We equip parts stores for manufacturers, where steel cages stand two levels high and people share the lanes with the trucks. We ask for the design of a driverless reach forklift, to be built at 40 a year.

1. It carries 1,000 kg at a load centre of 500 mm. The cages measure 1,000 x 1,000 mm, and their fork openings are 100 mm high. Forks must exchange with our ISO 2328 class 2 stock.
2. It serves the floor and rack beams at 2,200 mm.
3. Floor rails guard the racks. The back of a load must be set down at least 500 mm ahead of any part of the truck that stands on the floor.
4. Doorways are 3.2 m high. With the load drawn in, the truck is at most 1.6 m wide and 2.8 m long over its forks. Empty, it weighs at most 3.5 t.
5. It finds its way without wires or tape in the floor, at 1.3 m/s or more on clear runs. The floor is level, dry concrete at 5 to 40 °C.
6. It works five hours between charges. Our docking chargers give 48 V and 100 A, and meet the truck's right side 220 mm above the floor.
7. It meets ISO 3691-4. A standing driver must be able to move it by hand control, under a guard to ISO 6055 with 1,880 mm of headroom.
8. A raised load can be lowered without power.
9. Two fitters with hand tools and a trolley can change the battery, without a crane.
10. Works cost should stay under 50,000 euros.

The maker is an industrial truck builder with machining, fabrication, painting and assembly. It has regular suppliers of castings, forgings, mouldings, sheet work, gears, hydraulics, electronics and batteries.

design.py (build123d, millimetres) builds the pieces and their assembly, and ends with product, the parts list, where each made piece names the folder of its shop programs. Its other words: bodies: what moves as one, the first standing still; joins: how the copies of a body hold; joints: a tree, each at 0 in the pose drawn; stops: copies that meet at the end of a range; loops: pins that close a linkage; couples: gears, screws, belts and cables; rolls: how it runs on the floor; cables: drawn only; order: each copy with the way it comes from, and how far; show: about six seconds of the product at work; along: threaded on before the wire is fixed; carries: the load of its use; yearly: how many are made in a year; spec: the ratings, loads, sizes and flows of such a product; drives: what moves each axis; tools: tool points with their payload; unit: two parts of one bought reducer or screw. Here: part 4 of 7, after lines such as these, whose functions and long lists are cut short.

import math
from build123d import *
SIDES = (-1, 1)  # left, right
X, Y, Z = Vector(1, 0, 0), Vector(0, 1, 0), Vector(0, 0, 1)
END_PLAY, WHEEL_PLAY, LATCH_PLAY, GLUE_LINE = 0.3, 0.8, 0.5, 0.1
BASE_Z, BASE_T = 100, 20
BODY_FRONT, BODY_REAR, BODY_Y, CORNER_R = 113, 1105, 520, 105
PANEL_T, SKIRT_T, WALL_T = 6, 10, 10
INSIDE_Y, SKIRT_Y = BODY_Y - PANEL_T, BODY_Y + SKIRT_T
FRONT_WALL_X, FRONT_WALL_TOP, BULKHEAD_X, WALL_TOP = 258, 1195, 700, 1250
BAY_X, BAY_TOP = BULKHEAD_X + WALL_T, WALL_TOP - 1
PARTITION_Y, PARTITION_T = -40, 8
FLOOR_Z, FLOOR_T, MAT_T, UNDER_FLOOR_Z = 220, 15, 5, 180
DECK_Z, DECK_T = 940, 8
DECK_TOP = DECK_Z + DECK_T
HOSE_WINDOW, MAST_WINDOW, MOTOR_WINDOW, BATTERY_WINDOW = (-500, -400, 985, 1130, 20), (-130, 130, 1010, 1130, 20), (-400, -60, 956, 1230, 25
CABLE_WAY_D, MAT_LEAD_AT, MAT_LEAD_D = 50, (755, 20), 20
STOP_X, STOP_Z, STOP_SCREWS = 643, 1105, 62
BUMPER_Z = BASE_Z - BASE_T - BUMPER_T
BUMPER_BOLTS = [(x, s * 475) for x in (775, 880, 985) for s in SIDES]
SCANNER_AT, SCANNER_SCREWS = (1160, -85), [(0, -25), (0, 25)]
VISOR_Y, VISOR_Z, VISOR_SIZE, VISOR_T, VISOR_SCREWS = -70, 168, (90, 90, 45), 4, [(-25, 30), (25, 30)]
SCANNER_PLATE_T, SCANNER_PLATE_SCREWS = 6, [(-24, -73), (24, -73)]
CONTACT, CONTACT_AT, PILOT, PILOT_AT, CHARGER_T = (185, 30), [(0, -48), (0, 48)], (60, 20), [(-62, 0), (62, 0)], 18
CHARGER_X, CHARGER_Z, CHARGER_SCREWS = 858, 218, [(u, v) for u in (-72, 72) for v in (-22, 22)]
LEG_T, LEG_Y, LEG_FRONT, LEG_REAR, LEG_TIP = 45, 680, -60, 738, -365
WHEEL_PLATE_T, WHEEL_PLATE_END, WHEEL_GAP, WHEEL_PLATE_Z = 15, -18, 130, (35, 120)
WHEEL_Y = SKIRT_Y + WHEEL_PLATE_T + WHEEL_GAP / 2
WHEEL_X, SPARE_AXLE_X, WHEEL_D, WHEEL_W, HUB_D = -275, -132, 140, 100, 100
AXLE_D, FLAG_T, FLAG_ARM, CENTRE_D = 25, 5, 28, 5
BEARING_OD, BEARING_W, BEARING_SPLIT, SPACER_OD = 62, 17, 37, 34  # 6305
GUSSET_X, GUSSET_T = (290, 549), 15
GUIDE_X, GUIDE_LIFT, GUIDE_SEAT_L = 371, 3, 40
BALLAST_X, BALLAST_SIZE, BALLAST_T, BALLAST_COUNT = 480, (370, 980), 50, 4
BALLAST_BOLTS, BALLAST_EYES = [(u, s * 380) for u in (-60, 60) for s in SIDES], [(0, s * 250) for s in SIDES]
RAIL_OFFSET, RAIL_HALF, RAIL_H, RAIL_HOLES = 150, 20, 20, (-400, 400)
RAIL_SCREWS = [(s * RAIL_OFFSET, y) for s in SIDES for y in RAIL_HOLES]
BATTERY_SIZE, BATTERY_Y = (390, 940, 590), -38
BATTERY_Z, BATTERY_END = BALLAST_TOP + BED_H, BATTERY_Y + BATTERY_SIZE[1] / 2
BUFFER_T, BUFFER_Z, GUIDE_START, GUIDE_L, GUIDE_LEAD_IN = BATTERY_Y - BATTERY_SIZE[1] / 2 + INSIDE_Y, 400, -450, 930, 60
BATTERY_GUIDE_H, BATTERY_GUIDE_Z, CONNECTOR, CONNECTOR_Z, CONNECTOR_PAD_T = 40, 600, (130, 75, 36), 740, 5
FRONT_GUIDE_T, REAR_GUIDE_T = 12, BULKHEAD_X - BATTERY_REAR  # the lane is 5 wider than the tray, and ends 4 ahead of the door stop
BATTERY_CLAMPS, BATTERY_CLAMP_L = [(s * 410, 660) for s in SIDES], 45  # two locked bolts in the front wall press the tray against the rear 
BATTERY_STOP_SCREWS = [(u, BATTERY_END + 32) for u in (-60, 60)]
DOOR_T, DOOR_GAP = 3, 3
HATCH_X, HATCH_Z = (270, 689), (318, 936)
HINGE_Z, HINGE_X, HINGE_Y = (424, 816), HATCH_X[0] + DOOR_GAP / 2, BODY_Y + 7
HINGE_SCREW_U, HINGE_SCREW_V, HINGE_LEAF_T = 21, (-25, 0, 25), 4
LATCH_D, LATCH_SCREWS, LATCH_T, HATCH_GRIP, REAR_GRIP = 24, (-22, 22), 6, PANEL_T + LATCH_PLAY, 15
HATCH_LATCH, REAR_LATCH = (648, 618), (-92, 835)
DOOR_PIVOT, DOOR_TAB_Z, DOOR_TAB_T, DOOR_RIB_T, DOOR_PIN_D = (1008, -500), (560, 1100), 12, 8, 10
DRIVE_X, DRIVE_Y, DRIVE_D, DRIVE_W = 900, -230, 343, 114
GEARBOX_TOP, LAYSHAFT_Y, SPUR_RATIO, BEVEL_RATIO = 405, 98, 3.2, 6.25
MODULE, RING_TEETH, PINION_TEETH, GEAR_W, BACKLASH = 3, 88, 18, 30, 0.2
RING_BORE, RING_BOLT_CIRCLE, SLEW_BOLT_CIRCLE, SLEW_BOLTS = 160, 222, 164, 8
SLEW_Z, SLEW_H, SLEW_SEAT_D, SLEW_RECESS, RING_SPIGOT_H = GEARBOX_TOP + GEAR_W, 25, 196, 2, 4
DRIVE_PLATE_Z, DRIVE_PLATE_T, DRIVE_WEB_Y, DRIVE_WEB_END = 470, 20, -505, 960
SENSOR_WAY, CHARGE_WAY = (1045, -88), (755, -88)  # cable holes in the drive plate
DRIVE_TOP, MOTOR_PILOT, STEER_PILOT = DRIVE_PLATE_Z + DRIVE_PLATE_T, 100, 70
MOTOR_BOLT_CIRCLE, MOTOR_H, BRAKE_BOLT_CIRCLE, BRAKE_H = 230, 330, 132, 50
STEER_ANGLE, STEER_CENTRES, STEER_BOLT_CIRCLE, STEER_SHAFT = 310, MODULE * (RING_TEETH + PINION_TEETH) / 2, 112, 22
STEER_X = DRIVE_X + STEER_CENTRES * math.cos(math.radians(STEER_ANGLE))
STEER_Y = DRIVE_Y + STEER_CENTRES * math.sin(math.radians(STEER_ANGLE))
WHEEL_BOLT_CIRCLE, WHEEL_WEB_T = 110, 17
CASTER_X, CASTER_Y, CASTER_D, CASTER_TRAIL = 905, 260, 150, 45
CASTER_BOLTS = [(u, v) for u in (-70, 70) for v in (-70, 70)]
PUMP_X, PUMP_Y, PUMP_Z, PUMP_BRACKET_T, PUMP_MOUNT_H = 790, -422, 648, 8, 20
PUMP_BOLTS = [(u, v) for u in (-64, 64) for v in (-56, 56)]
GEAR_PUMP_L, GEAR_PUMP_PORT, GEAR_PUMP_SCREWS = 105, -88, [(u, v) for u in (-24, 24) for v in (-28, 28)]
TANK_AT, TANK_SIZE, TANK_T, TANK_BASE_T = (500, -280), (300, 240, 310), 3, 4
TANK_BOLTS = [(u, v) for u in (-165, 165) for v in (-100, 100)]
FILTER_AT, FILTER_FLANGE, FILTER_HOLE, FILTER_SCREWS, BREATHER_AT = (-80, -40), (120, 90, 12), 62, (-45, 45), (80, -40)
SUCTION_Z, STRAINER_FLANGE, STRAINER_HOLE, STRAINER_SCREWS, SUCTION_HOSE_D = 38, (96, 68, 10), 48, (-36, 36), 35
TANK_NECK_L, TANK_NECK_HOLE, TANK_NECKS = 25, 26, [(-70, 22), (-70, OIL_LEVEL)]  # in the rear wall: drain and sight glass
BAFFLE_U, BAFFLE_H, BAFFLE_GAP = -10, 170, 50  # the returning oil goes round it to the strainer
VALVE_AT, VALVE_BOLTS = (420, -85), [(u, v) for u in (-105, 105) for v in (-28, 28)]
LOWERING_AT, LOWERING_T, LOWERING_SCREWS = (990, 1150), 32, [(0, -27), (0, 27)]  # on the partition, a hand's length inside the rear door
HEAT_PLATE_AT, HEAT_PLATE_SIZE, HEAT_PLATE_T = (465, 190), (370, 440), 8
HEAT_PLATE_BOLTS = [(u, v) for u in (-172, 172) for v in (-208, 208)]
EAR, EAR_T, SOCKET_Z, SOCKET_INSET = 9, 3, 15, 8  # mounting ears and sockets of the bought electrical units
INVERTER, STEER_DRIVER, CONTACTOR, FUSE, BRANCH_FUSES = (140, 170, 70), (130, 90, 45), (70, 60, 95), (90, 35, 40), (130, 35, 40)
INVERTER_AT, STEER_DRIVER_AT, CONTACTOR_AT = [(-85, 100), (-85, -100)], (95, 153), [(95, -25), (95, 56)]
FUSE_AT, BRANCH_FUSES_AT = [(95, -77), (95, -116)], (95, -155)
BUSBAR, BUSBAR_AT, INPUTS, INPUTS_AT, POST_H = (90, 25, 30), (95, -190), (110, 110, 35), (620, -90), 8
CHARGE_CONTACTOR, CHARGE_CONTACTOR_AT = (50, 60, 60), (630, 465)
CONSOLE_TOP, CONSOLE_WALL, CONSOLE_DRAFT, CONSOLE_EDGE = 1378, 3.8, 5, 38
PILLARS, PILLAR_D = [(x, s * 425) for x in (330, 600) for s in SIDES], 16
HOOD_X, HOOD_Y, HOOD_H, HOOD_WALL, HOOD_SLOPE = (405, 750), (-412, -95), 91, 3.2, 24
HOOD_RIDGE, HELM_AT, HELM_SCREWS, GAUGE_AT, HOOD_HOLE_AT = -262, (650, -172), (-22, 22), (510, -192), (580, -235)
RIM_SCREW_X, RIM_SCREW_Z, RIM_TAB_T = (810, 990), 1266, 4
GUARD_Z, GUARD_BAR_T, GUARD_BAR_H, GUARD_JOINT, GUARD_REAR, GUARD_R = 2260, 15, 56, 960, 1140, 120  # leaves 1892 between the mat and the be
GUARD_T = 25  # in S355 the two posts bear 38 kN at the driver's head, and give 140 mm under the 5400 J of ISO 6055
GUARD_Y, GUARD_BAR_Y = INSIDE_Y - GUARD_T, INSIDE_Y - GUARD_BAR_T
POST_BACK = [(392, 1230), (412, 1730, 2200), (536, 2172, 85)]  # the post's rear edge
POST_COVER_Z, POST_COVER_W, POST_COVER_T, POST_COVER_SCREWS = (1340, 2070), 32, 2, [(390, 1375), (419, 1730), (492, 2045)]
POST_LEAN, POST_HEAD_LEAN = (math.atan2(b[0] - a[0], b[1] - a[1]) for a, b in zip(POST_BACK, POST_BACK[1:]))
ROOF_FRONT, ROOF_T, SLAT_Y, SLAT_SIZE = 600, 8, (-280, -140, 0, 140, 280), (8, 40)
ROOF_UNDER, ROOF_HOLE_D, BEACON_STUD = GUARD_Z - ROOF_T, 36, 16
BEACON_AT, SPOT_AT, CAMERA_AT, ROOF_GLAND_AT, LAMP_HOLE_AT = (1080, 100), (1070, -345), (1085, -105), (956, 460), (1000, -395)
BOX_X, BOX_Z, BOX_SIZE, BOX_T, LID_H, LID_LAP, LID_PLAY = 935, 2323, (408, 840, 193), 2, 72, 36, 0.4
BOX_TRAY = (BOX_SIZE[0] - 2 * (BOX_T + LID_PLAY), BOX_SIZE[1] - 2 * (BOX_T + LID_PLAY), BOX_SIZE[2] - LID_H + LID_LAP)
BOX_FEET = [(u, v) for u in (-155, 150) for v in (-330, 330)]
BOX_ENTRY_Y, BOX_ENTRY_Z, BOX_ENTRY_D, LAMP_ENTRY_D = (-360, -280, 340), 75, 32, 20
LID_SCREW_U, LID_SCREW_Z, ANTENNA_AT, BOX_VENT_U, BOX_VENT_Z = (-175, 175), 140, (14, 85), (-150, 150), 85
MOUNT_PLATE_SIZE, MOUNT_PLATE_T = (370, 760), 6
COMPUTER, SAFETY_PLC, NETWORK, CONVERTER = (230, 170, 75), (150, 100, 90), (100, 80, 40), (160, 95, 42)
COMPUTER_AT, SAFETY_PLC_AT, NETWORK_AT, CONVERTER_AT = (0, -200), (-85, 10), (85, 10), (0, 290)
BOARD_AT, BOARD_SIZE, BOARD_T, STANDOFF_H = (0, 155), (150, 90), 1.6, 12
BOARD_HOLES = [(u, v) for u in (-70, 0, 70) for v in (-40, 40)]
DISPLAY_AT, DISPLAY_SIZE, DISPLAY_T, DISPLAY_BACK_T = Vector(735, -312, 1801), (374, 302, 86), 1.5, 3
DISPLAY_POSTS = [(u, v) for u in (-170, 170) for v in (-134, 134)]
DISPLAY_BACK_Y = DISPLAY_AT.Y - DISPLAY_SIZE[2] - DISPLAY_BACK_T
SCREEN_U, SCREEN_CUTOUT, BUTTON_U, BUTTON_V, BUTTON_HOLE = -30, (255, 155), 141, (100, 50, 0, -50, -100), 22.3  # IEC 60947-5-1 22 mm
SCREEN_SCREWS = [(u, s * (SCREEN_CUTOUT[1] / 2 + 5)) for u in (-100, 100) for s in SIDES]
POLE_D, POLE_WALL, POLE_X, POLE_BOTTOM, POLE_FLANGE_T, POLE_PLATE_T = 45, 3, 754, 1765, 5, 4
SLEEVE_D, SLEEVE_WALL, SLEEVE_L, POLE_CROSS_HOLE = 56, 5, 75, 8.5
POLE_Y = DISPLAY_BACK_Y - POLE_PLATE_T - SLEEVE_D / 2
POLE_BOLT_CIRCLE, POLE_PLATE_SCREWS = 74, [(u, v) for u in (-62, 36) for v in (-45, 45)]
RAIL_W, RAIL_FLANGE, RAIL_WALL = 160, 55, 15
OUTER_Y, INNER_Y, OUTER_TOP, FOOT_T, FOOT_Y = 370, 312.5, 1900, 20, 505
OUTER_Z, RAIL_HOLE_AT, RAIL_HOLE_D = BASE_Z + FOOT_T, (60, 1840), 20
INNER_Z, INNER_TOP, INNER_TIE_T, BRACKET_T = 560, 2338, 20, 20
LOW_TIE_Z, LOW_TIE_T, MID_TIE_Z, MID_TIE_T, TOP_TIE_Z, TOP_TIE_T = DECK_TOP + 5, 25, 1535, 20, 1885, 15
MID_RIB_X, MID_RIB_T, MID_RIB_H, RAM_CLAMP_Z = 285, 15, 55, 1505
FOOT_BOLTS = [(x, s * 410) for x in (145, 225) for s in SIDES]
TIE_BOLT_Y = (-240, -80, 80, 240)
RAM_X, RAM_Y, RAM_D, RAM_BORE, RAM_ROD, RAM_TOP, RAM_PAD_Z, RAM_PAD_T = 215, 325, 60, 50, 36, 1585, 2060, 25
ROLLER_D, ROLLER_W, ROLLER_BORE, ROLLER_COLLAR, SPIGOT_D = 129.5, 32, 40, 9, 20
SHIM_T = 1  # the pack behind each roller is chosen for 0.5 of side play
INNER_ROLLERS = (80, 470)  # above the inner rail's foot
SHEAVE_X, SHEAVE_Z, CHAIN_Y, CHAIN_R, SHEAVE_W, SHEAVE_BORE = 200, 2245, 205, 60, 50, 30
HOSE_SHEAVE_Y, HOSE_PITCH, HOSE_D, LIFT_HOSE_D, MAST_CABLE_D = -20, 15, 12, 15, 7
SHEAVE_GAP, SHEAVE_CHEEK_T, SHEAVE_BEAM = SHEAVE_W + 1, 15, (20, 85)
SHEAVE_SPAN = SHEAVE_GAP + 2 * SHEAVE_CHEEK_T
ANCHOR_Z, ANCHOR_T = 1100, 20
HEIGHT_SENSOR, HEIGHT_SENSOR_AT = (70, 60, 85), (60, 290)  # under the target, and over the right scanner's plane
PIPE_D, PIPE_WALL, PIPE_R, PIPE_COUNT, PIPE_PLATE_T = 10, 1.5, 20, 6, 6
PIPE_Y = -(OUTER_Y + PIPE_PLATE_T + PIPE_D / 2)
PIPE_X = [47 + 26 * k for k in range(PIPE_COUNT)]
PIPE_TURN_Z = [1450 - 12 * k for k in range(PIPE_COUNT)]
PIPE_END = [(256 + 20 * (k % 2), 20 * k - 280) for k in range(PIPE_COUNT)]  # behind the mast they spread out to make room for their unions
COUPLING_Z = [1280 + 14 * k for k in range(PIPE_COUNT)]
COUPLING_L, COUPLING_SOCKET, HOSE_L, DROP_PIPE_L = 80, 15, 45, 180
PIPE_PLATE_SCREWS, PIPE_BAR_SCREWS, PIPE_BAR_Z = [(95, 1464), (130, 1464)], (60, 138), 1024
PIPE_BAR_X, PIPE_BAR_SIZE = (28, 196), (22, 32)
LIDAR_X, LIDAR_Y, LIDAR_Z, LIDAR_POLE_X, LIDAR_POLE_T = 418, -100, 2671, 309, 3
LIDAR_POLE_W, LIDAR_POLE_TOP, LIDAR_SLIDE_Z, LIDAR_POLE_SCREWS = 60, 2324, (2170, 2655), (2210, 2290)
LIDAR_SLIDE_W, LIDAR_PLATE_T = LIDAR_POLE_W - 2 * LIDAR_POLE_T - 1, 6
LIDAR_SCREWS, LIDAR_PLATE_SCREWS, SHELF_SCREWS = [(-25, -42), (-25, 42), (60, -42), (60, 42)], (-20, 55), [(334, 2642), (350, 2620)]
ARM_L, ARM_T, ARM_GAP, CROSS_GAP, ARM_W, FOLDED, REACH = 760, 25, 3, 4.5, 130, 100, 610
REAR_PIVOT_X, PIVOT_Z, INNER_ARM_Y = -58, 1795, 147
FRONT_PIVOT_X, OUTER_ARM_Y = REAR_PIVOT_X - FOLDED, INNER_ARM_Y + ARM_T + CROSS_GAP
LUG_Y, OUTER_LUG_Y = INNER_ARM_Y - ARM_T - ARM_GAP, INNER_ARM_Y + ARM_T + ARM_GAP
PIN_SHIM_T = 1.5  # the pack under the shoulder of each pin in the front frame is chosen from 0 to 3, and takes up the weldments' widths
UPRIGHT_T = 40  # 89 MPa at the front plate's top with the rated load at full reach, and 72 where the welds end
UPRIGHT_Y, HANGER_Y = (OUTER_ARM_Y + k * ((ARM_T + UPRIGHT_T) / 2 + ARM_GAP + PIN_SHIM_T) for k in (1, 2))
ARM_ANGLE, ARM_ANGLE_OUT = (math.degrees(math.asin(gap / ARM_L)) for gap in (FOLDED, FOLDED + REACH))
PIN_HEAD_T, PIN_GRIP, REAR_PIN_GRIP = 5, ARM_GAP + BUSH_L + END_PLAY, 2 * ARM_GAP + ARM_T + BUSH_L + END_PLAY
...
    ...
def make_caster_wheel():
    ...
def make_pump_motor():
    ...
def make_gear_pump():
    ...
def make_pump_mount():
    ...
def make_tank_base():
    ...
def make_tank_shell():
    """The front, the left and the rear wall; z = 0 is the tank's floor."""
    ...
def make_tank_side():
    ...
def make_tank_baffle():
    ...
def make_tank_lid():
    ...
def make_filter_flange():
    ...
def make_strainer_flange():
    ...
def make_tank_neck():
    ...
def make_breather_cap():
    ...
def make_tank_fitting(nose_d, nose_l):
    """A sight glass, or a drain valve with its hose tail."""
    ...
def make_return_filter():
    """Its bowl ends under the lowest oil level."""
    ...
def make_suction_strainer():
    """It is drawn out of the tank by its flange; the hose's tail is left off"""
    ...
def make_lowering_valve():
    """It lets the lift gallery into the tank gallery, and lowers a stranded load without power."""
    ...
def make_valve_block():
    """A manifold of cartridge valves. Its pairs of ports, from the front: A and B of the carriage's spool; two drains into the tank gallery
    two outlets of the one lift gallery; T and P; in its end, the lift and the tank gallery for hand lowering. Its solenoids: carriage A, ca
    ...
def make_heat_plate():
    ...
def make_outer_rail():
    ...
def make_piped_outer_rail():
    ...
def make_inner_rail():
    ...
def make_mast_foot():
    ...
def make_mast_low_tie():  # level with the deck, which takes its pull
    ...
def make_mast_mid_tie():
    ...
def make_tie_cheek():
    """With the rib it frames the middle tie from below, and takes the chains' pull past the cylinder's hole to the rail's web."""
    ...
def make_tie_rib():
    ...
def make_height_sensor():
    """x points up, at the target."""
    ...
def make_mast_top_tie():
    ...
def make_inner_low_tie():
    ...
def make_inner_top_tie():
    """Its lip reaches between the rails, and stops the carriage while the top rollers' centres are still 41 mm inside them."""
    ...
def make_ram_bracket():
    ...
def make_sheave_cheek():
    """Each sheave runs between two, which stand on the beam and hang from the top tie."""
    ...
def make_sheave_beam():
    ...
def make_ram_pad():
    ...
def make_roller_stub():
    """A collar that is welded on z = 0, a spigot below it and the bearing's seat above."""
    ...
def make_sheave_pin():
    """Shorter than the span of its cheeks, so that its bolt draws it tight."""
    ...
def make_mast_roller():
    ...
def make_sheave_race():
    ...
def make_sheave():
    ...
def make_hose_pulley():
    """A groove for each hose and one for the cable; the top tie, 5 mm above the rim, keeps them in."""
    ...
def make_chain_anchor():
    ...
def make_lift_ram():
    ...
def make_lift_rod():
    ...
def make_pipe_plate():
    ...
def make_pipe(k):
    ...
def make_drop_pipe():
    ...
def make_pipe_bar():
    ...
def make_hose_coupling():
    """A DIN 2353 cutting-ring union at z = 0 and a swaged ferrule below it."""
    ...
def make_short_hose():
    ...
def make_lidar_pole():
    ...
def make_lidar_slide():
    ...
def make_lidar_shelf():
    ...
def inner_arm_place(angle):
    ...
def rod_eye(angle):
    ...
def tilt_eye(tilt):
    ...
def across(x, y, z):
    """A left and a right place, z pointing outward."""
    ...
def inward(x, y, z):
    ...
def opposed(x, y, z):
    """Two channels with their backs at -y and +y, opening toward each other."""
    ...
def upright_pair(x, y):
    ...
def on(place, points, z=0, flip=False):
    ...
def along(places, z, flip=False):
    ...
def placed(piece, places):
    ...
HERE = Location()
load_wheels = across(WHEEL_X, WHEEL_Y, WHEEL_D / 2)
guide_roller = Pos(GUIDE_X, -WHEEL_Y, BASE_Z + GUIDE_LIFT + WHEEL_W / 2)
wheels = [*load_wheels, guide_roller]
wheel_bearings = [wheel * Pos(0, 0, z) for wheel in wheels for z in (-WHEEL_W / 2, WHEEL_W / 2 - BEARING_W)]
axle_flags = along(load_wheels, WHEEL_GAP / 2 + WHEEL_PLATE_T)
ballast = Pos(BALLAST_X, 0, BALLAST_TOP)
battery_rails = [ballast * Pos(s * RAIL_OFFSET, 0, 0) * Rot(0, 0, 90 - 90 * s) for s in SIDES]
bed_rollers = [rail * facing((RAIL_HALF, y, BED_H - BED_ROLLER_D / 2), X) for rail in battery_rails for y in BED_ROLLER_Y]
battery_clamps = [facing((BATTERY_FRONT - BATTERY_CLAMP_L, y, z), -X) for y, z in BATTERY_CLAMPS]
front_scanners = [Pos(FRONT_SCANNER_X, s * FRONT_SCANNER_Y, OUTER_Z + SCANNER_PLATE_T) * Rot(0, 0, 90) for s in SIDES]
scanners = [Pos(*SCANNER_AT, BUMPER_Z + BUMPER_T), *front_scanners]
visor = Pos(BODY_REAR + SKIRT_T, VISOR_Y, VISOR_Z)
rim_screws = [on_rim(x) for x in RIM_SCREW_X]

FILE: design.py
connector = facing((BALLAST_X, BATTERY_END + CONNECTOR_PAD_T, CONNECTOR_Z), Y)
charger = facing((CHARGER_X, SKIRT_Y, CHARGER_Z), Y)
stop_switches = across(STOP_X, BODY_Y, STOP_Z)
hinges = [Pos(HINGE_X, HINGE_Y, z) for z in HINGE_Z]
hinge_holes = [facing((HINGE_X + s * HINGE_SCREW_U, BODY_Y, z + v), Y) for s in SIDES for z in HINGE_Z for v in HINGE_SCREW_V]
hatch_latch, rear_latch = facing((HATCH_LATCH[0], BODY_Y, HATCH_LATCH[1]), Y), facing((BODY_REAR, *REAR_LATCH), X)

door_tabs = [Pos(*DOOR_PIVOT, z) for z in DOOR_TAB_Z]
drive, motor = Pos(DRIVE_X, DRIVE_Y, 0), Pos(DRIVE_X, DRIVE_Y, DRIVE_TOP)
axle = facing((DRIVE_X, DRIVE_Y, DRIVE_D / 2), Y)
steering_motor = Pos(STEER_X, STEER_Y, DRIVE_TOP) * Rot(0, 0, STEER_ANGLE)
pinion = Pos(STEER_X, STEER_Y, GEARBOX_TOP) * Rot(0, 0, STEER_ANGLE * (1 + RING_TEETH / PINION_TEETH) + 180 + 180 / PINION_TEETH)
caster = Pos(CASTER_X, CASTER_Y, FLOOR_Z)
pump = Pos(PUMP_X, PUMP_Y, PUMP_Z + PUMP_MOUNT_H)
tank_floor = Pos(*TANK_AT, DECK_TOP + TANK_BASE_T)
tank_top = tank_floor * Pos(0, 0, TANK_SIZE[2])
tank_necks = [tank_floor * facing((TANK_SIZE[0] / 2, v, z), X) for v, z in TANK_NECKS]
oil_filter, strainer = tank_top * Pos(*FILTER_AT, FILTER_FLANGE[2]), tank_floor * facing((TANK_SIZE[0] / 2 + STRAINER_FLANGE[2], 0, SUCTION_Z), X)
valve_block, lowering_valve = Pos(*VALVE_AT, DECK_TOP), facing((LOWERING_AT[0], PARTITION_Y, LOWERING_AT[1]), -Y)
charge_contactor = Pos(*CHARGE_CONTACTOR_AT, DECK_TOP) * Rot(0, 0, 180)
heat_plate = Pos(*HEAT_PLATE_AT, DECK_TOP + HEAT_PLATE_T)
hood = Pos(0, 0, CONSOLE_TOP + GLUE_LINE)
helm, gauge = hood * on_hood(*HELM_AT), hood * on_hood(*GAUGE_AT)
box, box_floor = Pos(BOX_X, 0, BOX_Z), Pos(BOX_X, 0, BOX_Z + BOX_T + MOUNT_PLATE_T)
lid_screws = [p for u in LID_SCREW_U for p in across(BOX_X + u, BOX_SIZE[1] / 2, BOX_Z + LID_SCREW_Z)]
antennas = [facing((BOX_X + ANTENNA_AT[0], s * BOX_TRAY[1] / 2, BOX_Z + ANTENNA_AT[1]), Y * s, X * -s) for s in SIDES]
board = box_floor * Pos(*BOARD_AT, STANDOFF_H - MOUNT_PLATE_T)
display = facing(DISPLAY_AT, -Y)
buttons = [(BUTTON_U, v) for v in BUTTON_V]
pole_plate, pole_flange = facing((POLE_X, DISPLAY_BACK_Y, DISPLAY_AT.Z), -Y), Pos(POLE_X, POLE_Y, ROOF_UNDER - POLE_FLANGE_T)
pole = Pos(POLE_X, POLE_Y, POLE_BOTTOM)
beacon = facing((*BEACON_AT, ROOF_UNDER), -Z)
roller_stubs = [*[p for z in INNER_ROLLERS for p in across(RAIL_W / 2, INNER_Y, INNER_Z + z)], *[p for z in CARRIAGE_ROLLERS for p in across(RAIL_W / 2, CHEEK_Y + CHEEK_T, z)]]
rams = opposed(RAM_X, RAM_Y, OUTER_Z)
sheaves = [*across(SHEAVE_X, CHAIN_Y, SHEAVE_Z), facing((SHEAVE_X, HOSE_SHEAVE_Y, SHEAVE_Z), -Y)]
height_sensor = facing((HEIGHT_SENSOR_AT[0], OUTER_Y, HEIGHT_SENSOR_AT[1]), Y, Z)
anchors = [Pos(x, s * CHAIN_Y, z) for x, z in ((SHEAVE_X + CHAIN_R, MID_TIE_Z + MID_TIE_T), (SHEAVE_X - CHAIN_R, ANCHOR_Z + ANCHOR_T)) for s in SIDES]
couplings = [Pos(x, PIPE_Y, z) for x, z in zip(PIPE_X, COUPLING_Z)]
pipe_unions = [facing((x, y - COUPLING_SOCKET, z), -Y) for (x, y), z in zip(PIPE_END, PIPE_TURN_Z)]
DROP_TOP = -2 * COUPLING_L - HOSE_L
DROP_END = DROP_TOP + 2 * COUPLING_SOCKET - DROP_PIPE_L
lidar = Pos(LIDAR_X, LIDAR_Y, LIDAR_Z)
pole_clamps, lidar_screws = [facing((LIDAR_POLE_X, LIDAR_Y, z), -X) for z in LIDAR_POLE_SCREWS], on(lidar, [(u, 0) for u in LIDAR_PLATE_SCREWS])
shelf_screws = [facing((x, LIDAR_Y + s * (LIDAR_SLIDE_W / 2 + LIDAR_POLE_T), z), Y * s) for s in SIDES for x, z in SHELF_SCREWS]
inner_arms, outer_arms = inner_arm_place(ARM_ANGLE), Pos(FRONT_PIVOT_X, 0, PIVOT_Z) * Rot(0, -ARM_ANGLE, 0)
pin_seats = [*inward(REAR_PIVOT_X, LUG_Y + ARM_T / 2, PIVOT_Z), *across(FRONT_PIVOT_X, UPRIGHT_Y - UPRIGHT_T / 2, PIVOT_Z), *inward(TILT_PIVOT.X, UPRIGHT_Y + UPRIGHT_T / 2, TILT_PIVOT.Z)]
pivots = [*pin_seats[:2], *along(pin_seats[2:], -PIN_SHIM_T)]
trunnions = [inner_arms * p for p in across(0, INNER_ARM_Y - ARM_T / 2, -ARM_L / 2)]
caps = along(trunnions, TRUNNION_L)
nipples = [*along(pivots[:2], -REAR_PIN_GRIP - PIN_HEAD_T, True), *along(pivots[2:], -PIN_GRIP - PIN_HEAD_T, True), *along(trunnions, -FLANGE_T, True)]
track_stubs = [inner_arms * p for p in inward(0, INNER_ARM_Y + ARM_T / 2, -ARM_L)]
rear_stubs = [outer_arms * p for p in across(0, OUTER_ARM_Y - ARM_T / 2, -ARM_L)]
roller_caps = [*along(track_stubs, ARM_T + ARM_GAP + TRACK_ROLLER[2]), *along(rear_stubs, ARM_T + ARM_GAP + REAR_ROLLER[2]), *along([pinion], 0, flip=True)]
keepers = upright_pair(REAR_PIVOT_X - (REAR_TRACK_GAP + KEEPER[0]) / 2, CHEEK_Y - KEEPER[1] / 2) + upright_pair(FRONT_PIVOT_X + (TRACK_GAP + KEEPER[0]) / 2, KEEPER_Y + KEEPER[1] / 2)
REACH_WAY, TILT_WAY = (rod_eye(ARM_ANGLE) - REACH_BASE).normalized(), (tilt_eye(TILT) - TILT_BASE).normalized()
reach_cylinder, tilt_cylinder = facing(REACH_BASE, REACH_WAY, Y.cross(REACH_WAY)), facing(TILT_BASE, TILT_WAY, Y.cross(TILT_WAY))
CLEVIS_Y = (CLEVIS_GAP + CLEVIS_T) / 2
cylinder_pins = [facing(eye - Y * (CLEVIS_GAP / 2 + CLEVIS_T), Y) for eye in (REACH_BASE, rod_eye(ARM_ANGLE), tilt_eye(TILT))]
tilt_pin = facing(TILT_BASE - Y * (TILT_GAP / 2 + CLEVIS_T), Y)
washers = [*along(pin_seats[:2], ARM_T), *along(pin_seats[2:], UPRIGHT_T), *along(cylinder_pins[:2], CYLINDER_PIN_L), *along(sheaves, SHEAVE_SPAN / 2), guide_roller * Pos(0, 0, WHEEL_W / 2),
           *along(cylinder_pins[2:], CYLINDER_PIN_L), *along([tilt_pin], TILT_PIN_L)]
carriage_valve = facing((BACK_X + BACK_T, 0, CARRIAGE_VALVE_Z), X)
distributors = [facing((FRONT_PLATE_X, 0, DISTRIBUTOR_Z), X, -Y), facing((BACK_X, 0, JUNCTION_Z), -X, -Y)]
hose_clamp = facing((FRONT_PLATE_X, *HOSE_CLAMP_AT), X)
fork_frame = Pos(TILT_PIVOT) * Rot(0, TILT, 0)
cylinder_lugs = [eye * Pos(0, s * CLEVIS_Y, 0) for eye in (Pos(REACH_BASE), fork_frame * Pos(0, 0, TILT_EYE_Z) * Rot(0, 0, 180)) for s in SIDES]
heel_switch = fork_frame * facing((HEEL_SWITCH_AT[0], -PLATE_Y - BACKREST_T, HEEL_SWITCH_AT[1]), -Y)
fork_sensors = [fork_frame * facing((PLATE_FRONT - FORK_SENSOR_T, s * FORK_SENSOR_AT[0], FORK_SENSOR_AT[1]), -X) for s in SIDES]
BACKREST_MIDDLE = sum(BACKREST_X) / 2

if __name__ == "__main__":
    assembly = Compound(children=[
        Pos(0, 0, BASE_Z - BASE_T) * make_base_plate(),  # Base plate-1
        *placed(make_leg(), on(HERE, [(0, 0)], BASE_Z - LEG_T / 2, flip=True) + [Pos(0, 0, BASE_Z - LEG_T / 2)]),  # Leg
        *placed(make_wheel_plate(), [Pos(0, s * (WHEEL_Y + side * (WHEEL_GAP + WHEEL_PLATE_T) / 2), 0) for s in SIDES for side in SIDES]),  # Wheel plate
        *placed(make_leg_nose(), across(LEG_TIP + 8, WHEEL_Y - WHEEL_GAP / 2, sum(WHEEL_PLATE_Z) / 2)),  # Leg nose
        *placed(make_gusset(), [Pos(x, s * SKIRT_Y, BASE_Z) * Rot(0, 0, 90 - 90 * s) for s in SIDES for x in GUSSET_X]),  # Gusset
        HERE * make_skirt(),  # Skirt-1
        Pos(0, SKIRT_T / 2 - SKIRT_Y, 0) * make_left_side_skirt(),  # Left side skirt-1
        Pos(0, SKIRT_Y - SKIRT_T / 2, 0) * make_side_skirt(),  # Side skirt-1
        Pos(0, -INSIDE_Y, 0) * make_left_panel(),  # Left panel-1
        HERE * make_right_panel(),  # Right panel-1
        Pos(FRONT_WALL_X, 0, 0) * make_front_wall(),  # Front wall-1
        Pos(BULKHEAD_X, 0, 0) * make_bulkhead(),  # Bulkhead-1
        Pos(0, PARTITION_Y, 0) * make_partition(),  # Partition-1
        Pos(0, DRIVE_WEB_Y, 0) * make_drive_web(),  # Drive web-1
        Pos(0, 0, DRIVE_PLATE_Z) * make_drive_plate(),  # Drive plate-1
        Pos(0, 0, FLOOR_Z) * make_floor_plate(),  # Floor plate-1
        Pos(0, 0, DECK_Z) * make_deck(),  # Deck-1
        facing((FRONT_WALL_X + WALL_T + FRONT_GUIDE_T / 2, GUIDE_START, BATTERY_GUIDE_Z), Y, X) * make_battery_guide(FRONT_GUIDE_T),  # Battery guide-1
        facing((BULKHEAD_X - REAR_GUIDE_T / 2, GUIDE_START, BATTERY_GUIDE_Z), Y, -X) * make_battery_guide(REAR_GUIDE_T),  # Rear battery guide-1
        *placed(make_console_pillar(), on(HERE, PILLARS, DECK_TOP)),  # Console pillar
        *placed(make_console_tab(), along(rim_screws, -CONSOLE_WALL - RIM_TAB_T)),  # Console tab
        *placed(make_door_tab(), door_tabs),  # Door tab
        Pos(HATCH_X[1] - 5, BODY_Y - DOOR_T - 4, 720) * make_door_stop(),  # Door stop-1
        Pos(PUMP_X, PUMP_Y, DRIVE_TOP) * make_pump_bracket(),  # Pump bracket-1
        *placed(make_guard_side(), [Pos(0, s * (GUARD_Y + GUARD_T / 2), 0) for s in SIDES]),  # Guard side
        Pos(0, 0, GUARD_Z) * make_guard_rear_bar(),  # Guard rear bar-1
        facing((ROOF_FRONT - 5, -GUARD_Y, GUARD_Z - 30), Y) * make_guard_front_bar(),  # Guard front bar-1
        *placed(make_roof_slat(), [facing((ROOF_FRONT, y, ROOF_UNDER - SLAT_SIZE[1] / 2), X) for y in SLAT_Y]),  # Roof slat
        Pos(0, 0, ROOF_UNDER) * make_roof_plate(),  # Roof plate-1
        *placed(make_post_cover(), [Pos(0, s * (INSIDE_Y + POST_COVER_T / 2), 0) for s in SIDES]),  # Post cover
        *placed(make_post_cover_back(), [Pos(POST_BACK[1][0], s * (GUARD_Y + GUARD_T / 2), POST_BACK[1][1]) * Rot(0, math.degrees(POST_LEAN), 0) for s in SIDES]),  # Post cover back
        *placed(make_button_screw(4, 8), [facing((x, s * (INSIDE_Y + POST_COVER_T), z), Y * s) for s in SIDES for x, z in POST_COVER_SCREWS]),  # Post cover screw

        facing((FRONT_WALL_X, 0, 0), X) * make_edge_trim(HOSE_WINDOW, WALL_T),  # Hose window trim-1
        facing((FRONT_WALL_X, 0, 0), X) * make_edge_trim(MAST_WINDOW, WALL_T),  # Mast window trim-1
        facing((BULKHEAD_X, 0, 0), X) * make_edge_trim(MOTOR_WINDOW, WALL_T),  # Motor window trim-1
        Pos(0, 0, DECK_Z) * make_edge_trim(BATTERY_WINDOW, DECK_T),  # Battery window trim-1
        facing((CHARGE_WAY[0], PARTITION_Y, UNDER_FLOOR_Z), Y) * make_grommet(CABLE_WAY_D, PARTITION_T),  # Partition grommet-1
        *placed(make_grommet(CABLE_WAY_D, DRIVE_PLATE_T), on(HERE, (SENSOR_WAY, CHARGE_WAY), DRIVE_TOP, flip=True) + [facing((BACK_X, s * BACK_WAY_Y, CARRIAGE_VALVE_Z), X) for s in SIDES]),  # Plate grommet

        *placed(make_wheel_hub(), wheels),  # Wheel hub
        *placed(make_wheel_tyre(), wheels),  # Wheel tyre
        *placed(make_inner_ring(), wheel_bearings),  # Wheel bearing inner ring
        *placed(make_outer_ring(), wheel_bearings),  # Wheel bearing outer ring
        *placed(make_centre_spacer(), along(wheels, BEARING_W - WHEEL_W / 2)),  # Centre spacer
        *placed(make_end_spacer(), [p for wheel in load_wheels for p in along([wheel], WHEEL_W / 2) + along([wheel], -WHEEL_W / 2, flip=True)]),  # End spacer
        *placed(make_wheel_axle(), along(axle_flags, FLAG_T, flip=True)),  # Wheel axle
        *placed(make_axle_flag(), axle_flags),  # Axle flag
        *placed(make_button_screw(6, 16), [flag * Pos(FLAG_ARM, 0, FLAG_T) for flag in axle_flags]),  # Flag screw
        Pos(GUIDE_X, -WHEEL_Y, BASE_Z) * make_guide_post(),  # Guide post-1
        caster * make_caster_plate(),  # Caster plate-1
        caster * make_caster_fork(),  # Caster fork-1
        facing((CASTER_X + CASTER_TRAIL, CASTER_Y, CASTER_D / 2), Y) * make_caster_wheel(),  # Caster wheel-1
        *placed(make_cap_screw(12, 25), on(caster, CASTER_BOLTS, -10, flip=True)),  # Caster screw

        Pos(0, 0, BUMPER_Z) * make_bumper(),  # Bumper-1
        *placed(make_bolt(10, 25), on(HERE, BUMPER_BOLTS, BUMPER_Z, flip=True)),  # Bumper bolt
        Pos(0, 0, BUMPER_Z + 8) * make_safety_edge(),  # Safety edge-1
        *placed(make_safety_scanner(), scanners),  # Safety scanner
        *placed(make_cap_screw(5, 16), on(Pos(*SCANNER_AT, BUMPER_Z), SCANNER_SCREWS, flip=True)),  # Scanner screw
        visor * make_scanner_visor(),  # Scanner visor-1
        *placed(make_button_screw(6, 12), [visor * facing((VISOR_T, y, z), X) for y, z in VISOR_SCREWS]),  # Visor screw
        *placed(make_scanner_plate(), [scanner * Rot(0, 180, 0) for scanner in front_scanners]),  # Scanner plate
        *placed(make_sunk_screw(5, 12), [p for scanner in front_scanners for p in on(scanner, SCANNER_SCREWS, -SCANNER_PLATE_T, flip=True)]),  # Front scanner screw
        *placed(make_cap_screw(6, 16), [p for scanner in front_scanners for p in on(scanner, SCANNER_PLATE_SCREWS)]),  # Scanner plate screw
        *placed(make_ballast_slab(), [ballast * Pos(0, 0, -BALLAST_T * k) for k in range(BALLAST_COUNT, 1, -1)]),  # Ballast slab
        ballast * Pos(0, 0, -BALLAST_T) * make_top_ballast_slab(),  # Top ballast slab-1
        *placed(make_cap_screw(16, 220), on(ballast, BALLAST_BOLTS)),  # Ballast screw
        *placed(make_battery_rail(), battery_rails),  # Battery rail
        *placed(make_bed_roller_stud(), bed_rollers),  # Bed roller stud
        *placed(make_bed_roller(), bed_rollers),  # Bed roller
        facing((BALLAST_X, -INSIDE_Y, BUFFER_Z), Y) * make_battery_buffer(),  # Battery buffer-1
        *placed(make_sunk_screw(10, 40), on(ballast, RAIL_SCREWS, RAIL_H)),  # Rail screw
        Pos(BALLAST_X, BATTERY_Y, BATTERY_Z) * make_battery_tray(),  # Battery tray-1
        Pos(BALLAST_X, BATTERY_Y, BATTERY_Z) * make_battery_cells(),  # Battery cells-1
        connector * make_electrical_unit(CONNECTOR, 6, posts=4),  # Battery connector-1
        *placed(make_cap_screw(6, 10), on(connector, ears_of(CONNECTOR), EAR_T)),  # Connector screw
        ballast * Pos(0, BATTERY_END, 0) * make_battery_stop(),  # Battery stop-1
        *placed(make_bolt(10, 25), on(ballast, BATTERY_STOP_SCREWS, 6)),  # Battery stop bolt
        *placed(make_bolt(12, BATTERY_CLAMP_L), battery_clamps),  # Battery clamp bolt
        *placed(make_nut(12, 18, 10.8), [facing((FRONT_WALL_X, y, z), -X) for y, z in BATTERY_CLAMPS]),  # Battery clamp nut
        charger * make_charging_plate(),  # Charging plate-1
        *placed(make_charging_contact(*CONTACT), on(charger, CONTACT_AT, CHARGER_T)),  # Charging contact
        *placed(make_charging_contact(*PILOT), on(charger, PILOT_AT, CHARGER_T)),  # Pilot contact
        *placed(make_button_screw(6, 25), on(charger, CHARGER_SCREWS, CHARGER_T)),  # Charging plate screw
        Pos(0, 0, FLOOR_Z + FLOOR_T) * make_floor_mat(),  # Floor mat-1
        Pos(BAY_X, 240, 1135) * make_back_pad(),  # Knee pad-1

        Pos(0, BODY_Y, 0) * make_battery_door(),  # Battery door-1
        *placed(make_hinge_leaf(-1), hinges),  # Fixed hinge leaf
        *placed(make_hinge_leaf(1), hinges),  # Door hinge leaf
        *placed(make_button_screw(5, 10), along(hinge_holes[:6], HINGE_LEAF_T)),  # Hinge screw
        *placed(make_button_screw(5, 16), along(hinge_holes[6:], HINGE_LEAF_T)),  # Door leaf screw
        *placed(make_lock_nut(5), along(hinge_holes[6:], -DOOR_T, flip=True)),  # Door leaf nut
        HERE * make_rear_door(),  # Rear door-1
        *placed(make_door_rib(), [Pos(0, 0, z + DOOR_TAB_T) for z in DOOR_TAB_Z]),  # Door rib
        *placed(make_door_pin(), along(door_tabs, DOOR_TAB_T)),  # Door pin
        hatch_latch * make_latch_housing(76, 66, HATCH_GRIP),  # Battery latch-1
        hatch_latch * make_latch_key(HATCH_GRIP),  # Battery latch key-1
        hatch_latch * Pos(0, 0, -HATCH_GRIP) * make_latch_tongue(49),  # Battery latch tongue-1
        rear_latch * make_latch_housing(90, 140, REAR_GRIP),  # Rear latch-1
        rear_latch * make_latch_key(REAR_GRIP),  # Rear latch key-1
        rear_latch * Pos(0, 0, -REAR_GRIP) * make_latch_tongue(58),  # Rear latch tongue-1
        *placed(make_button_screw(5, 8), along([hatch_latch], -HATCH_GRIP - 3, flip=True) + along([rear_latch], -REAR_GRIP - 3, flip=True)),  # Tongue screw
        *placed(make_button_screw(4, 8), [p for latch in (hatch_latch, rear_latch) for p in on(latch, [(0, v) for v in LATCH_SCREWS], -DOOR_T, flip=True)]),  # Latch screw
        *placed(make_stop_switch(), stop_switches),  # Emergency stop switch
        *placed(make_stop_button(), along(stop_switches, 10)),  # Emergency stop button
        *placed(make_button_screw(5, 10), [p for switch in stop_switches for p in on(switch, [(s * STOP_SCREWS / 2, 0) for s in SIDES], 4)]),  # Switch screw

        drive * make_gearbox_housing(),  # Gearbox housing-1
        drive * make_gearbox_input(),  # Gearbox input pinion-1
        drive * Pos(0, LAYSHAFT_Y, 0) * make_gearbox_layshaft(),  # Gearbox layshaft-1
        axle * make_gearbox_axle(),  # Gearbox axle-1
        axle * make_drive_rim(),  # Drive wheel rim-1
        axle * make_drive_tyre(),  # Drive wheel tyre-1
        *placed(make_cap_screw(12, 30), on(axle, ring_of(WHEEL_BOLT_CIRCLE, 5), DRIVE_W / 2 - WHEEL_WEB_T, flip=True)),  # Wheel screw
        drive * Pos(0, 0, GEARBOX_TOP) * make_ring_gear(),  # Ring gear-1
        drive * Pos(0, 0, SLEW_Z) * make_slew_outer_ring(),  # Slewing bearing outer ring-1
        drive * Pos(0, 0, SLEW_Z) * make_slew_inner_ring(),  # Slewing bearing inner ring-1

        *placed(make_cap_screw(8, 70), on(drive, ring_of(RING_BOLT_CIRCLE, SLEW_BOLTS, 22.5), SLEW_Z + SLEW_H)),  # Ring gear screw
        *placed(make_sunk_screw(10, 40), on(motor, ring_of(SLEW_BOLT_CIRCLE, SLEW_BOLTS, 22.5))),  # Slewing bearing screw
        motor * make_traction_motor(),  # Traction motor stator-1
        motor * make_traction_rotor(),  # Traction motor rotor-1
        *placed(make_cap_screw(10, 30), on(motor, ring_of(MOTOR_BOLT_CIRCLE, 4), 15)),  # Traction motor screw
        motor * Pos(0, 0, MOTOR_H) * make_parking_brake(),  # Brake-1
        motor * Pos(0, 0, MOTOR_H) * make_brake_disc(),  # Brake disc-1
        *placed(make_cap_screw(6, 60), on(motor, ring_of(BRAKE_BOLT_CIRCLE, 3), MOTOR_H + BRAKE_H)),  # Brake screw
        steering_motor * make_steering_motor(),  # Steering motor-1
        pinion * Pos(0, 0, DRIVE_TOP - GEARBOX_TOP) * make_steering_motor_shaft(),  # Steering motor shaft-1
        pinion * make_steering_pinion(),  # Steering pinion-1
        Pos(*STEER_SWITCH_AT, DRIVE_TOP) * make_steering_switch(),  # Steering switch-1
        *placed(make_cap_screw(6, 25), on(steering_motor, ring_of(STEER_BOLT_CIRCLE, 4, 45), 12)),  # Steering motor screw

        pump * make_pump_motor(),  # Pump motor-1
        pump * make_gear_pump(),  # Gear pump-1
        *placed(make_cap_screw(8, 120), on(pump, GEAR_PUMP_SCREWS, -GEAR_PUMP_L, flip=True)),  # Gear pump screw
        *placed(make_pump_mount(), on(pump, PUMP_BOLTS, -PUMP_MOUNT_H)),  # Pump mount
        *placed(make_cap_screw(8, 20), on(pump, PUMP_BOLTS, 12)),  # Pump screw
        Pos(*TANK_AT, DECK_TOP) * make_tank_base(),  # Tank base-1
        tank_floor * make_tank_shell(),  # Tank shell-1
        tank_floor * Pos(0, (TANK_SIZE[1] - TANK_T) / 2, 0) * make_tank_side(),  # Tank side-1
        tank_floor * Pos(BAFFLE_U, -BAFFLE_GAP / 2, 0) * Rot(0, 0, 90) * make_tank_baffle(),  # Tank baffle-1
        tank_top * make_tank_lid(),  # Tank lid-1
        *placed(make_tank_neck(), [tank_top * Pos(*BREATHER_AT), *tank_necks]),  # Tank neck
        tank_necks[0] * Pos(0, 0, TANK_NECK_L) * make_tank_fitting(14, 14),  # Drain valve-1
        tank_necks[1] * Pos(0, 0, TANK_NECK_L) * make_tank_fitting(22, 4),  # Sight glass-1
        strainer * Pos(0, 0, -STRAINER_FLANGE[2]) * make_strainer_flange(),  # Strainer flange-1
        strainer * make_suction_strainer(),  # Suction strainer-1
        tank_top * Pos(*BREATHER_AT) * make_breather_cap(),  # Breather cap-1
        tank_top * Pos(*FILTER_AT) * make_filter_flange(),  # Filter flange-1
        oil_filter * make_return_filter(),  # Return filter-1
        *placed(make_cap_screw(6, 16), on(oil_filter, [(u, 0) for u in FILTER_SCREWS], 7) + on(strainer, [(u, 0) for u in STRAINER_SCREWS], 7)),  # Filter screw
        *placed(make_cap_screw(8, 12), on(tank_floor, TANK_BOLTS)),  # Tank screw
        valve_block * make_valve_block(),  # Valve block-1
        *placed(make_cap_screw(8, 20), on(valve_block, VALVE_BOLTS, 12)),  # Valve block screw
        lowering_valve * make_lowering_valve(),  # Lowering valve-1
        *placed(make_cap_screw(6, 40), on(lowering_valve, LOWERING_SCREWS, LOWERING_T)),  # Lowering valve screw
        heat_plate * Pos(0, 0, -HEAT_PLATE_T) * make_heat_plate(),  # Heat plate-1
        *placed(make_cap_screw(6, 16), on(heat_plate, HEAT_PLATE_BOLTS)),  # Heat plate screw
        *placed(make_power_unit(INVERTER, 6, 4, 5), on(heat_plate, INVERTER_AT)),  # Motor controller
        heat_plate * Pos(*STEER_DRIVER_AT) * make_power_unit(STEER_DRIVER, 6, 4, 4),  # Steering controller-1
        *placed(make_power_unit(CONTACTOR, 6, 2, 2), on(heat_plate, CONTACTOR_AT)),  # Main contactor
        heat_plate * Pos(*FUSE_AT[0]) * make_electrical_unit(FUSE, 6, posts=2),  # Main fuse-1
        heat_plate * Pos(*FUSE_AT[1]) * make_electrical_unit(FUSE, 6, posts=2),  # Charging fuse-1
        heat_plate * Pos(*BRANCH_FUSES_AT) * make_electrical_unit(BRANCH_FUSES, 6, posts=6),  # Branch fuses-1
        heat_plate * Pos(*BUSBAR_AT) * make_electrical_unit(BUSBAR, 6, posts=3),  # Minus busbar-1
        charge_contactor * make_power_unit(CHARGE_CONTACTOR, 5, 1, 2),  # Charging contactor-1
        Pos(*INPUTS_AT, DECK_TOP) * make_input_module(),  # Safety input module-1
        *placed(make_cap_screw(5, 10), on(HERE, DECK_EARS, DECK_TOP + EAR_T)),  # Module screw
        *placed(make_cap_screw(6, 10), on(heat_plate, POWER_EARS, EAR_T)),  # Controller screw

        HERE * make_console(),  # Console-1
        *placed(make_console_sleeve(), on(HERE, PILLARS, CONSOLE_TOP)),  # Console sleeve
        *placed(make_button_screw(6, 16), on(HERE, PILLARS, CONSOLE_TOP + 1.6)),  # Console screw
        *placed(make_button_screw(5, 8), rim_screws),  # Console rim screw
        hood * make_instrument_hood(),  # Instrument hood-1
        helm * make_steering_sensor(),  # Steering sensor-1
        helm * make_steering_shaft(),  # Steering sensor shaft-1
        helm * make_steering_wheel(),  # Steering wheel-1
        helm * Pos(0, 0, 25) * make_button_screw(5, 12),  # Steering wheel screw-1
        *placed(make_button_screw(4, 12), on(helm, [(u, 0) for u in HELM_SCREWS])),  # Steering sensor screw
        gauge * make_battery_gauge(),  # Battery gauge-1

        *placed(make_box_foot(), on(Pos(BOX_X, 0, GUARD_Z), BOX_FEET)),  # Box foot
        box * make_roof_box(),  # Roof box-1
        *placed(make_grommet(BOX_ENTRY_D, BOX_T), [box * facing((-BOX_TRAY[0] / 2, y, BOX_ENTRY_Z), X) for y in BOX_ENTRY_Y]),  # Grommet
        Pos(*LAMP_HOLE_AT, BOX_Z) * make_grommet(LAMP_ENTRY_D, BOX_T),  # Lamp grommet-1
        facing((*LAMP_HOLE_AT, GUARD_Z), -Z) * make_grommet(ROOF_HOLE_D, ROOF_T),  # Roof grommet-1
        facing((POLE_X, POLE_Y, GUARD_Z), -Z) * make_grommet(ROOF_HOLE_D, ROOF_T + POLE_FLANGE_T, 1.2),  # Pole grommet-1
        box_floor * Pos(0, 0, -MOUNT_PLATE_T) * make_mounting_plate(),  # Mounting plate-1
        *placed(make_cap_screw(8, 20), on(box_floor, BOX_FEET)),  # Box screw
        box_floor * Pos(*COMPUTER_AT) * make_electrical_unit(COMPUTER, 4, 14, 5),  # Navigation computer-1
        box_floor * Pos(*SAFETY_PLC_AT) * make_electrical_unit(SAFETY_PLC, 4, 0, 7),  # Safety controller-1
        box_floor * Pos(*NETWORK_AT) * make_electrical_unit(NETWORK, 4, 0, 4),  # Wireless switch-1
        box_floor * Pos(*CONVERTER_AT) * make_electrical_unit(CONVERTER, 4, 10, 2),  # Converter-1
        *placed(make_button_screw(4, 8), on(box_floor, ROOF_EARS, EAR_T)),  # Unit screw
        *placed(tube(4.2, 3, STANDOFF_H), on(board, BOARD_HOLES, -STANDOFF_H)),  # Board standoff
        board * make_interface_board(),  # Interface board-1
        *placed(make_cap_screw(3, 6), on(board, BOARD_HOLES, BOARD_T)),  # Board screw
        *placed(make_antenna(), antennas),  # Antenna
        *placed(make_nut(8, 13, 4), along(antennas, -BOX_T, flip=True)),  # Antenna nut
        box * Pos(0, 0, BOX_SIZE[2]) * Rot(180, 0, 0) * make_roof_lid(),  # Roof lid-1
        *placed(make_button_screw(4, 8), lid_screws),  # Lid screw
        *placed(make_clinch_nut(4), along(lid_screws, -2 * BOX_T - LID_PLAY, flip=True)),  # Lid nut
        beacon * make_beacon_base(),  # Beacon-1
        beacon * make_beacon_lens(),  # Beacon lens-1
        Pos(*BEACON_AT, GUARD_Z) * make_nut(20, 26, 6),  # Beacon nut-1
        Pos(*SPOT_AT, ROOF_UNDER) * make_hanging_unit(66, 70),  # Blue spot lamp-1
        Pos(*CAMERA_AT, ROOF_UNDER) * make_hanging_unit(40, 60),  # Camera-1
        Pos(*ROOF_GLAND_AT, GUARD_Z) * make_roof_gland(),  # Roof gland-1
        display * make_display_box(),  # Display box-1
        *placed(make_display_post(), on(display, DISPLAY_POSTS, DISPLAY_T)),  # Display post
        display * Pos(SCREEN_U, 0, 0) * make_touch_screen(),  # Touch screen-1
        display * Pos(SCREEN_U, 0, 0) * make_screen_glass(),  # Touch screen glass-1
        *placed(make_cap_screw(3, 6), on(display * Pos(SCREEN_U, 0, 0), SCREEN_SCREWS, DISPLAY_T)),  # Screen screw
        *placed(make_push_button(38, 26), on(display, buttons[:1], flip=True)),  # Display stop button
        *placed(make_push_button(24, 14), on(display, buttons[1:-1], flip=True)),  # Push button
        on(display, buttons, flip=True)[-1] * make_key_switch(),  # Key switch-1
        *placed(make_nut(22, 27, 5), on(display, buttons, DISPLAY_T) + along([gauge], -HOOD_WALL, flip=True)),  # Button nut
        display * Pos(0, 0, DISPLAY_SIZE[2]) * make_display_back(),  # Display back-1
        *placed(make_button_screw(5, 10), on(display, DISPLAY_POSTS, DISPLAY_SIZE[2] + DISPLAY_BACK_T)),  # Display screw
        pole * make_display_pole(),  # Display pole-1
        pole * make_pole_sleeve(),  # Pole sleeve-1
        *placed(make_bolt(8, 12), [facing((POLE_X + s * SLEEVE_D / 2, POLE_Y, DISPLAY_AT.Z), X * s) for s in SIDES]),  # Pole bolt
        pole_plate * make_pole_plate(),  # Pole plate-1
        pole_flange * make_pole_flange(),  # Pole flange-1
        *placed(make_button_screw(5, 10), on(pole_plate, POLE_PLATE_SCREWS, POLE_PLATE_T)),  # Pole plate screw
        *placed(make_clinch_nut(5), on(pole_plate, POLE_PLATE_SCREWS, -DISPLAY_BACK_T, flip=True)),  # Pole plate nut
        *placed(make_cap_screw(6, 12), on(pole_flange, ring_of(POLE_BOLT_CIRCLE, 4, 45), flip=True)),  # Pole flange screw

        Pos(0, 0, BASE_Z) * make_mast_foot(),  # Mast foot-1
        opposed(RAIL_W / 2, OUTER_Y, OUTER_Z)[0] * make_piped_outer_rail(),  # Left outer rail-1
        opposed(RAIL_W / 2, OUTER_Y, OUTER_Z)[1] * make_outer_rail(),  # Right outer rail-1
        Pos(0, 0, LOW_TIE_Z) * make_mast_low_tie(),  # Mast low tie-1
        Pos(0, 0, MID_TIE_Z) * make_mast_mid_tie(),  # Mast middle tie-1
        *placed(make_tie_cheek(), [Pos(0, s * (OUTER_Y + MID_RIB_T / 2), 0) for s in SIDES]),  # Tie cheek
        facing((MID_RIB_X + MID_RIB_T / 2, -OUTER_Y, MID_TIE_Z - MID_RIB_H / 2), Y) * make_tie_rib(),  # Tie rib-1
        Pos(0, 0, TOP_TIE_Z) * make_mast_top_tie(),  # Mast top tie-1
        *placed(make_cap_screw(16, 40), on(HERE, FOOT_BOLTS, OUTER_Z)),  # Mast foot screw
        *placed(make_bolt(12, 30), [facing((FRONT_WALL_X + WALL_T, y, LOW_TIE_Z + LOW_TIE_T / 2), X) for y in TIE_BOLT_Y]),  # Mast tie bolt
        *placed(make_lift_ram(), rams),  # Lift cylinder
        *placed(make_lift_rod(), rams),  # Lift cylinder rod
        *placed(make_bolt(10, 40), across(RAM_X, RAM_Y + RAM_D / 2 + 40, RAM_CLAMP_Z)),  # Cylinder clamp bolt
        *placed(make_inner_rail(), opposed(RAIL_W / 2, INNER_Y, INNER_Z)),  # Inner rail
        facing((RAIL_W + 6, 12.5 - INNER_Y, INNER_Z + 80), Y) * make_inner_low_tie(),  # Inner low tie-1
        Pos(0, 0, INNER_TOP - INNER_TIE_T) * make_inner_top_tie(),  # Inner top tie-1
        *placed(make_ram_bracket(), [Pos(0, s * (INNER_Y - BRACKET_T / 2), 0) for s in SIDES]),  # Ram bracket
        *placed(make_ram_pad(), [Pos(RAM_X, s * RAM_Y, RAM_PAD_Z) for s in SIDES]),  # Ram pad
        *placed(make_cap_screw(12, 45), [Pos(RAM_X, s * RAM_Y, RAM_PAD_Z + RAM_PAD_T) for s in SIDES]),  # Rod screw
        *placed(make_sheave_cheek(), [Pos(0, sheave.position.Y + s * (SHEAVE_GAP + SHEAVE_CHEEK_T) / 2, 0) for sheave in sheaves for s in SIDES]),  # Sheave cheek
        facing((SHEAVE_X, BRACKET_T - INNER_Y, RAM_PAD_Z + RAM_PAD_T + SHEAVE_BEAM[1] / 2), Y) * make_sheave_beam(),  # Sheave beam-1
        *placed(make_roller_stub(), roller_stubs),  # Roller stub
        *placed(tube(50, ROLLER_BORE + 0.1, SHIM_T), along(roller_stubs, ROLLER_COLLAR)),  # Roller shim
        *placed(make_mast_roller(), along(roller_stubs, ROLLER_COLLAR + SHIM_T)),  # Mast roller
        *placed(make_sheave_pin(), along(sheaves, -SHEAVE_SPAN / 2)),  # Sheave pin
        *placed(make_sheave_race(), sheaves[:2]),  # Sheave bearing
        *placed(make_sheave(), sheaves[:2]),  # Sheave
        sheaves[2] * make_sheave_race(),  # Hose pulley bearing-1
        sheaves[2] * make_hose_pulley(),  # Hose pulley-1
        *placed(make_chain_anchor(), anchors),  # Chain anchor
        *placed(make_nut(16, 24, 14.8), anchors + along(anchors, -ANCHOR_T, flip=True)),  # Anchor nut
        height_sensor * make_height_sensor(),  # Height sensor-1
        *placed(make_button_screw(4, 8), on(height_sensor, ears_of(HEIGHT_SENSOR), EAR_T)),  # Height sensor screw
        Pos(0, -OUTER_Y, 0) * make_pipe_plate(),  # Pipe plate-1
        couplings[0] * Pos(0, 0, -COUPLING_SOCKET) * make_pipe(0),  # Pipe A-1
        couplings[1] * Pos(0, 0, -COUPLING_SOCKET) * make_pipe(1),  # Pipe B-1
        couplings[2] * Pos(0, 0, -COUPLING_SOCKET) * make_pipe(2),  # Pipe C-1
        couplings[3] * Pos(0, 0, -COUPLING_SOCKET) * make_pipe(3),  # Pipe D-1
        couplings[4] * Pos(0, 0, -COUPLING_SOCKET) * make_pipe(4),  # Pipe E-1
        couplings[5] * Pos(0, 0, -COUPLING_SOCKET) * make_pipe(5),  # Pipe F-1
        *placed(make_hose_coupling(), couplings + along(couplings, DROP_TOP, flip=True) + along(couplings, DROP_END) + pipe_unions),  # Hose coupling
        *placed(make_short_hose(), along(couplings, DROP_TOP + COUPLING_L - 30)),  # Short hose
        *placed(make_drop_pipe(), along(couplings, DROP_END - COUPLING_SOCKET)),  # Drop pipe
        Pos(0, PIPE_Y, PIPE_BAR_Z) * make_pipe_bar(),  # Pipe bar-1
        *placed(make_cap_screw(6, 16), on(facing((0, -OUTER_Y, 0), -Y), PIPE_PLATE_SCREWS, PIPE_PLATE_T)),  # Pipe plate screw
        *placed(make_button_screw(6, 35), on(facing((0, -OUTER_Y, PIPE_BAR_Z), -Y), [(x, 0) for x in PIPE_BAR_SCREWS], PIPE_BAR_SIZE[0])),  # Pipe bar screw
        Pos(LIDAR_POLE_X, LIDAR_Y, 0) * make_lidar_pole(),  # Lidar pole-1
        Pos(LIDAR_POLE_X + LIDAR_POLE_T, LIDAR_Y, 0) * make_lidar_slide(),  # Lidar pole slide-1
        *placed(make_cap_screw(6, 16), pole_clamps),  # Pole clamp screw
        lidar * Pos(0, 0, -LIDAR_PLATE_T) * make_lidar_shelf(),  # Lidar shelf-1
        *placed(make_button_screw(5, 16), shelf_screws),  # Shelf screw
        *placed(make_lock_nut(5), along(shelf_screws, -2 * LIDAR_POLE_T, flip=True)),  # Shelf nut
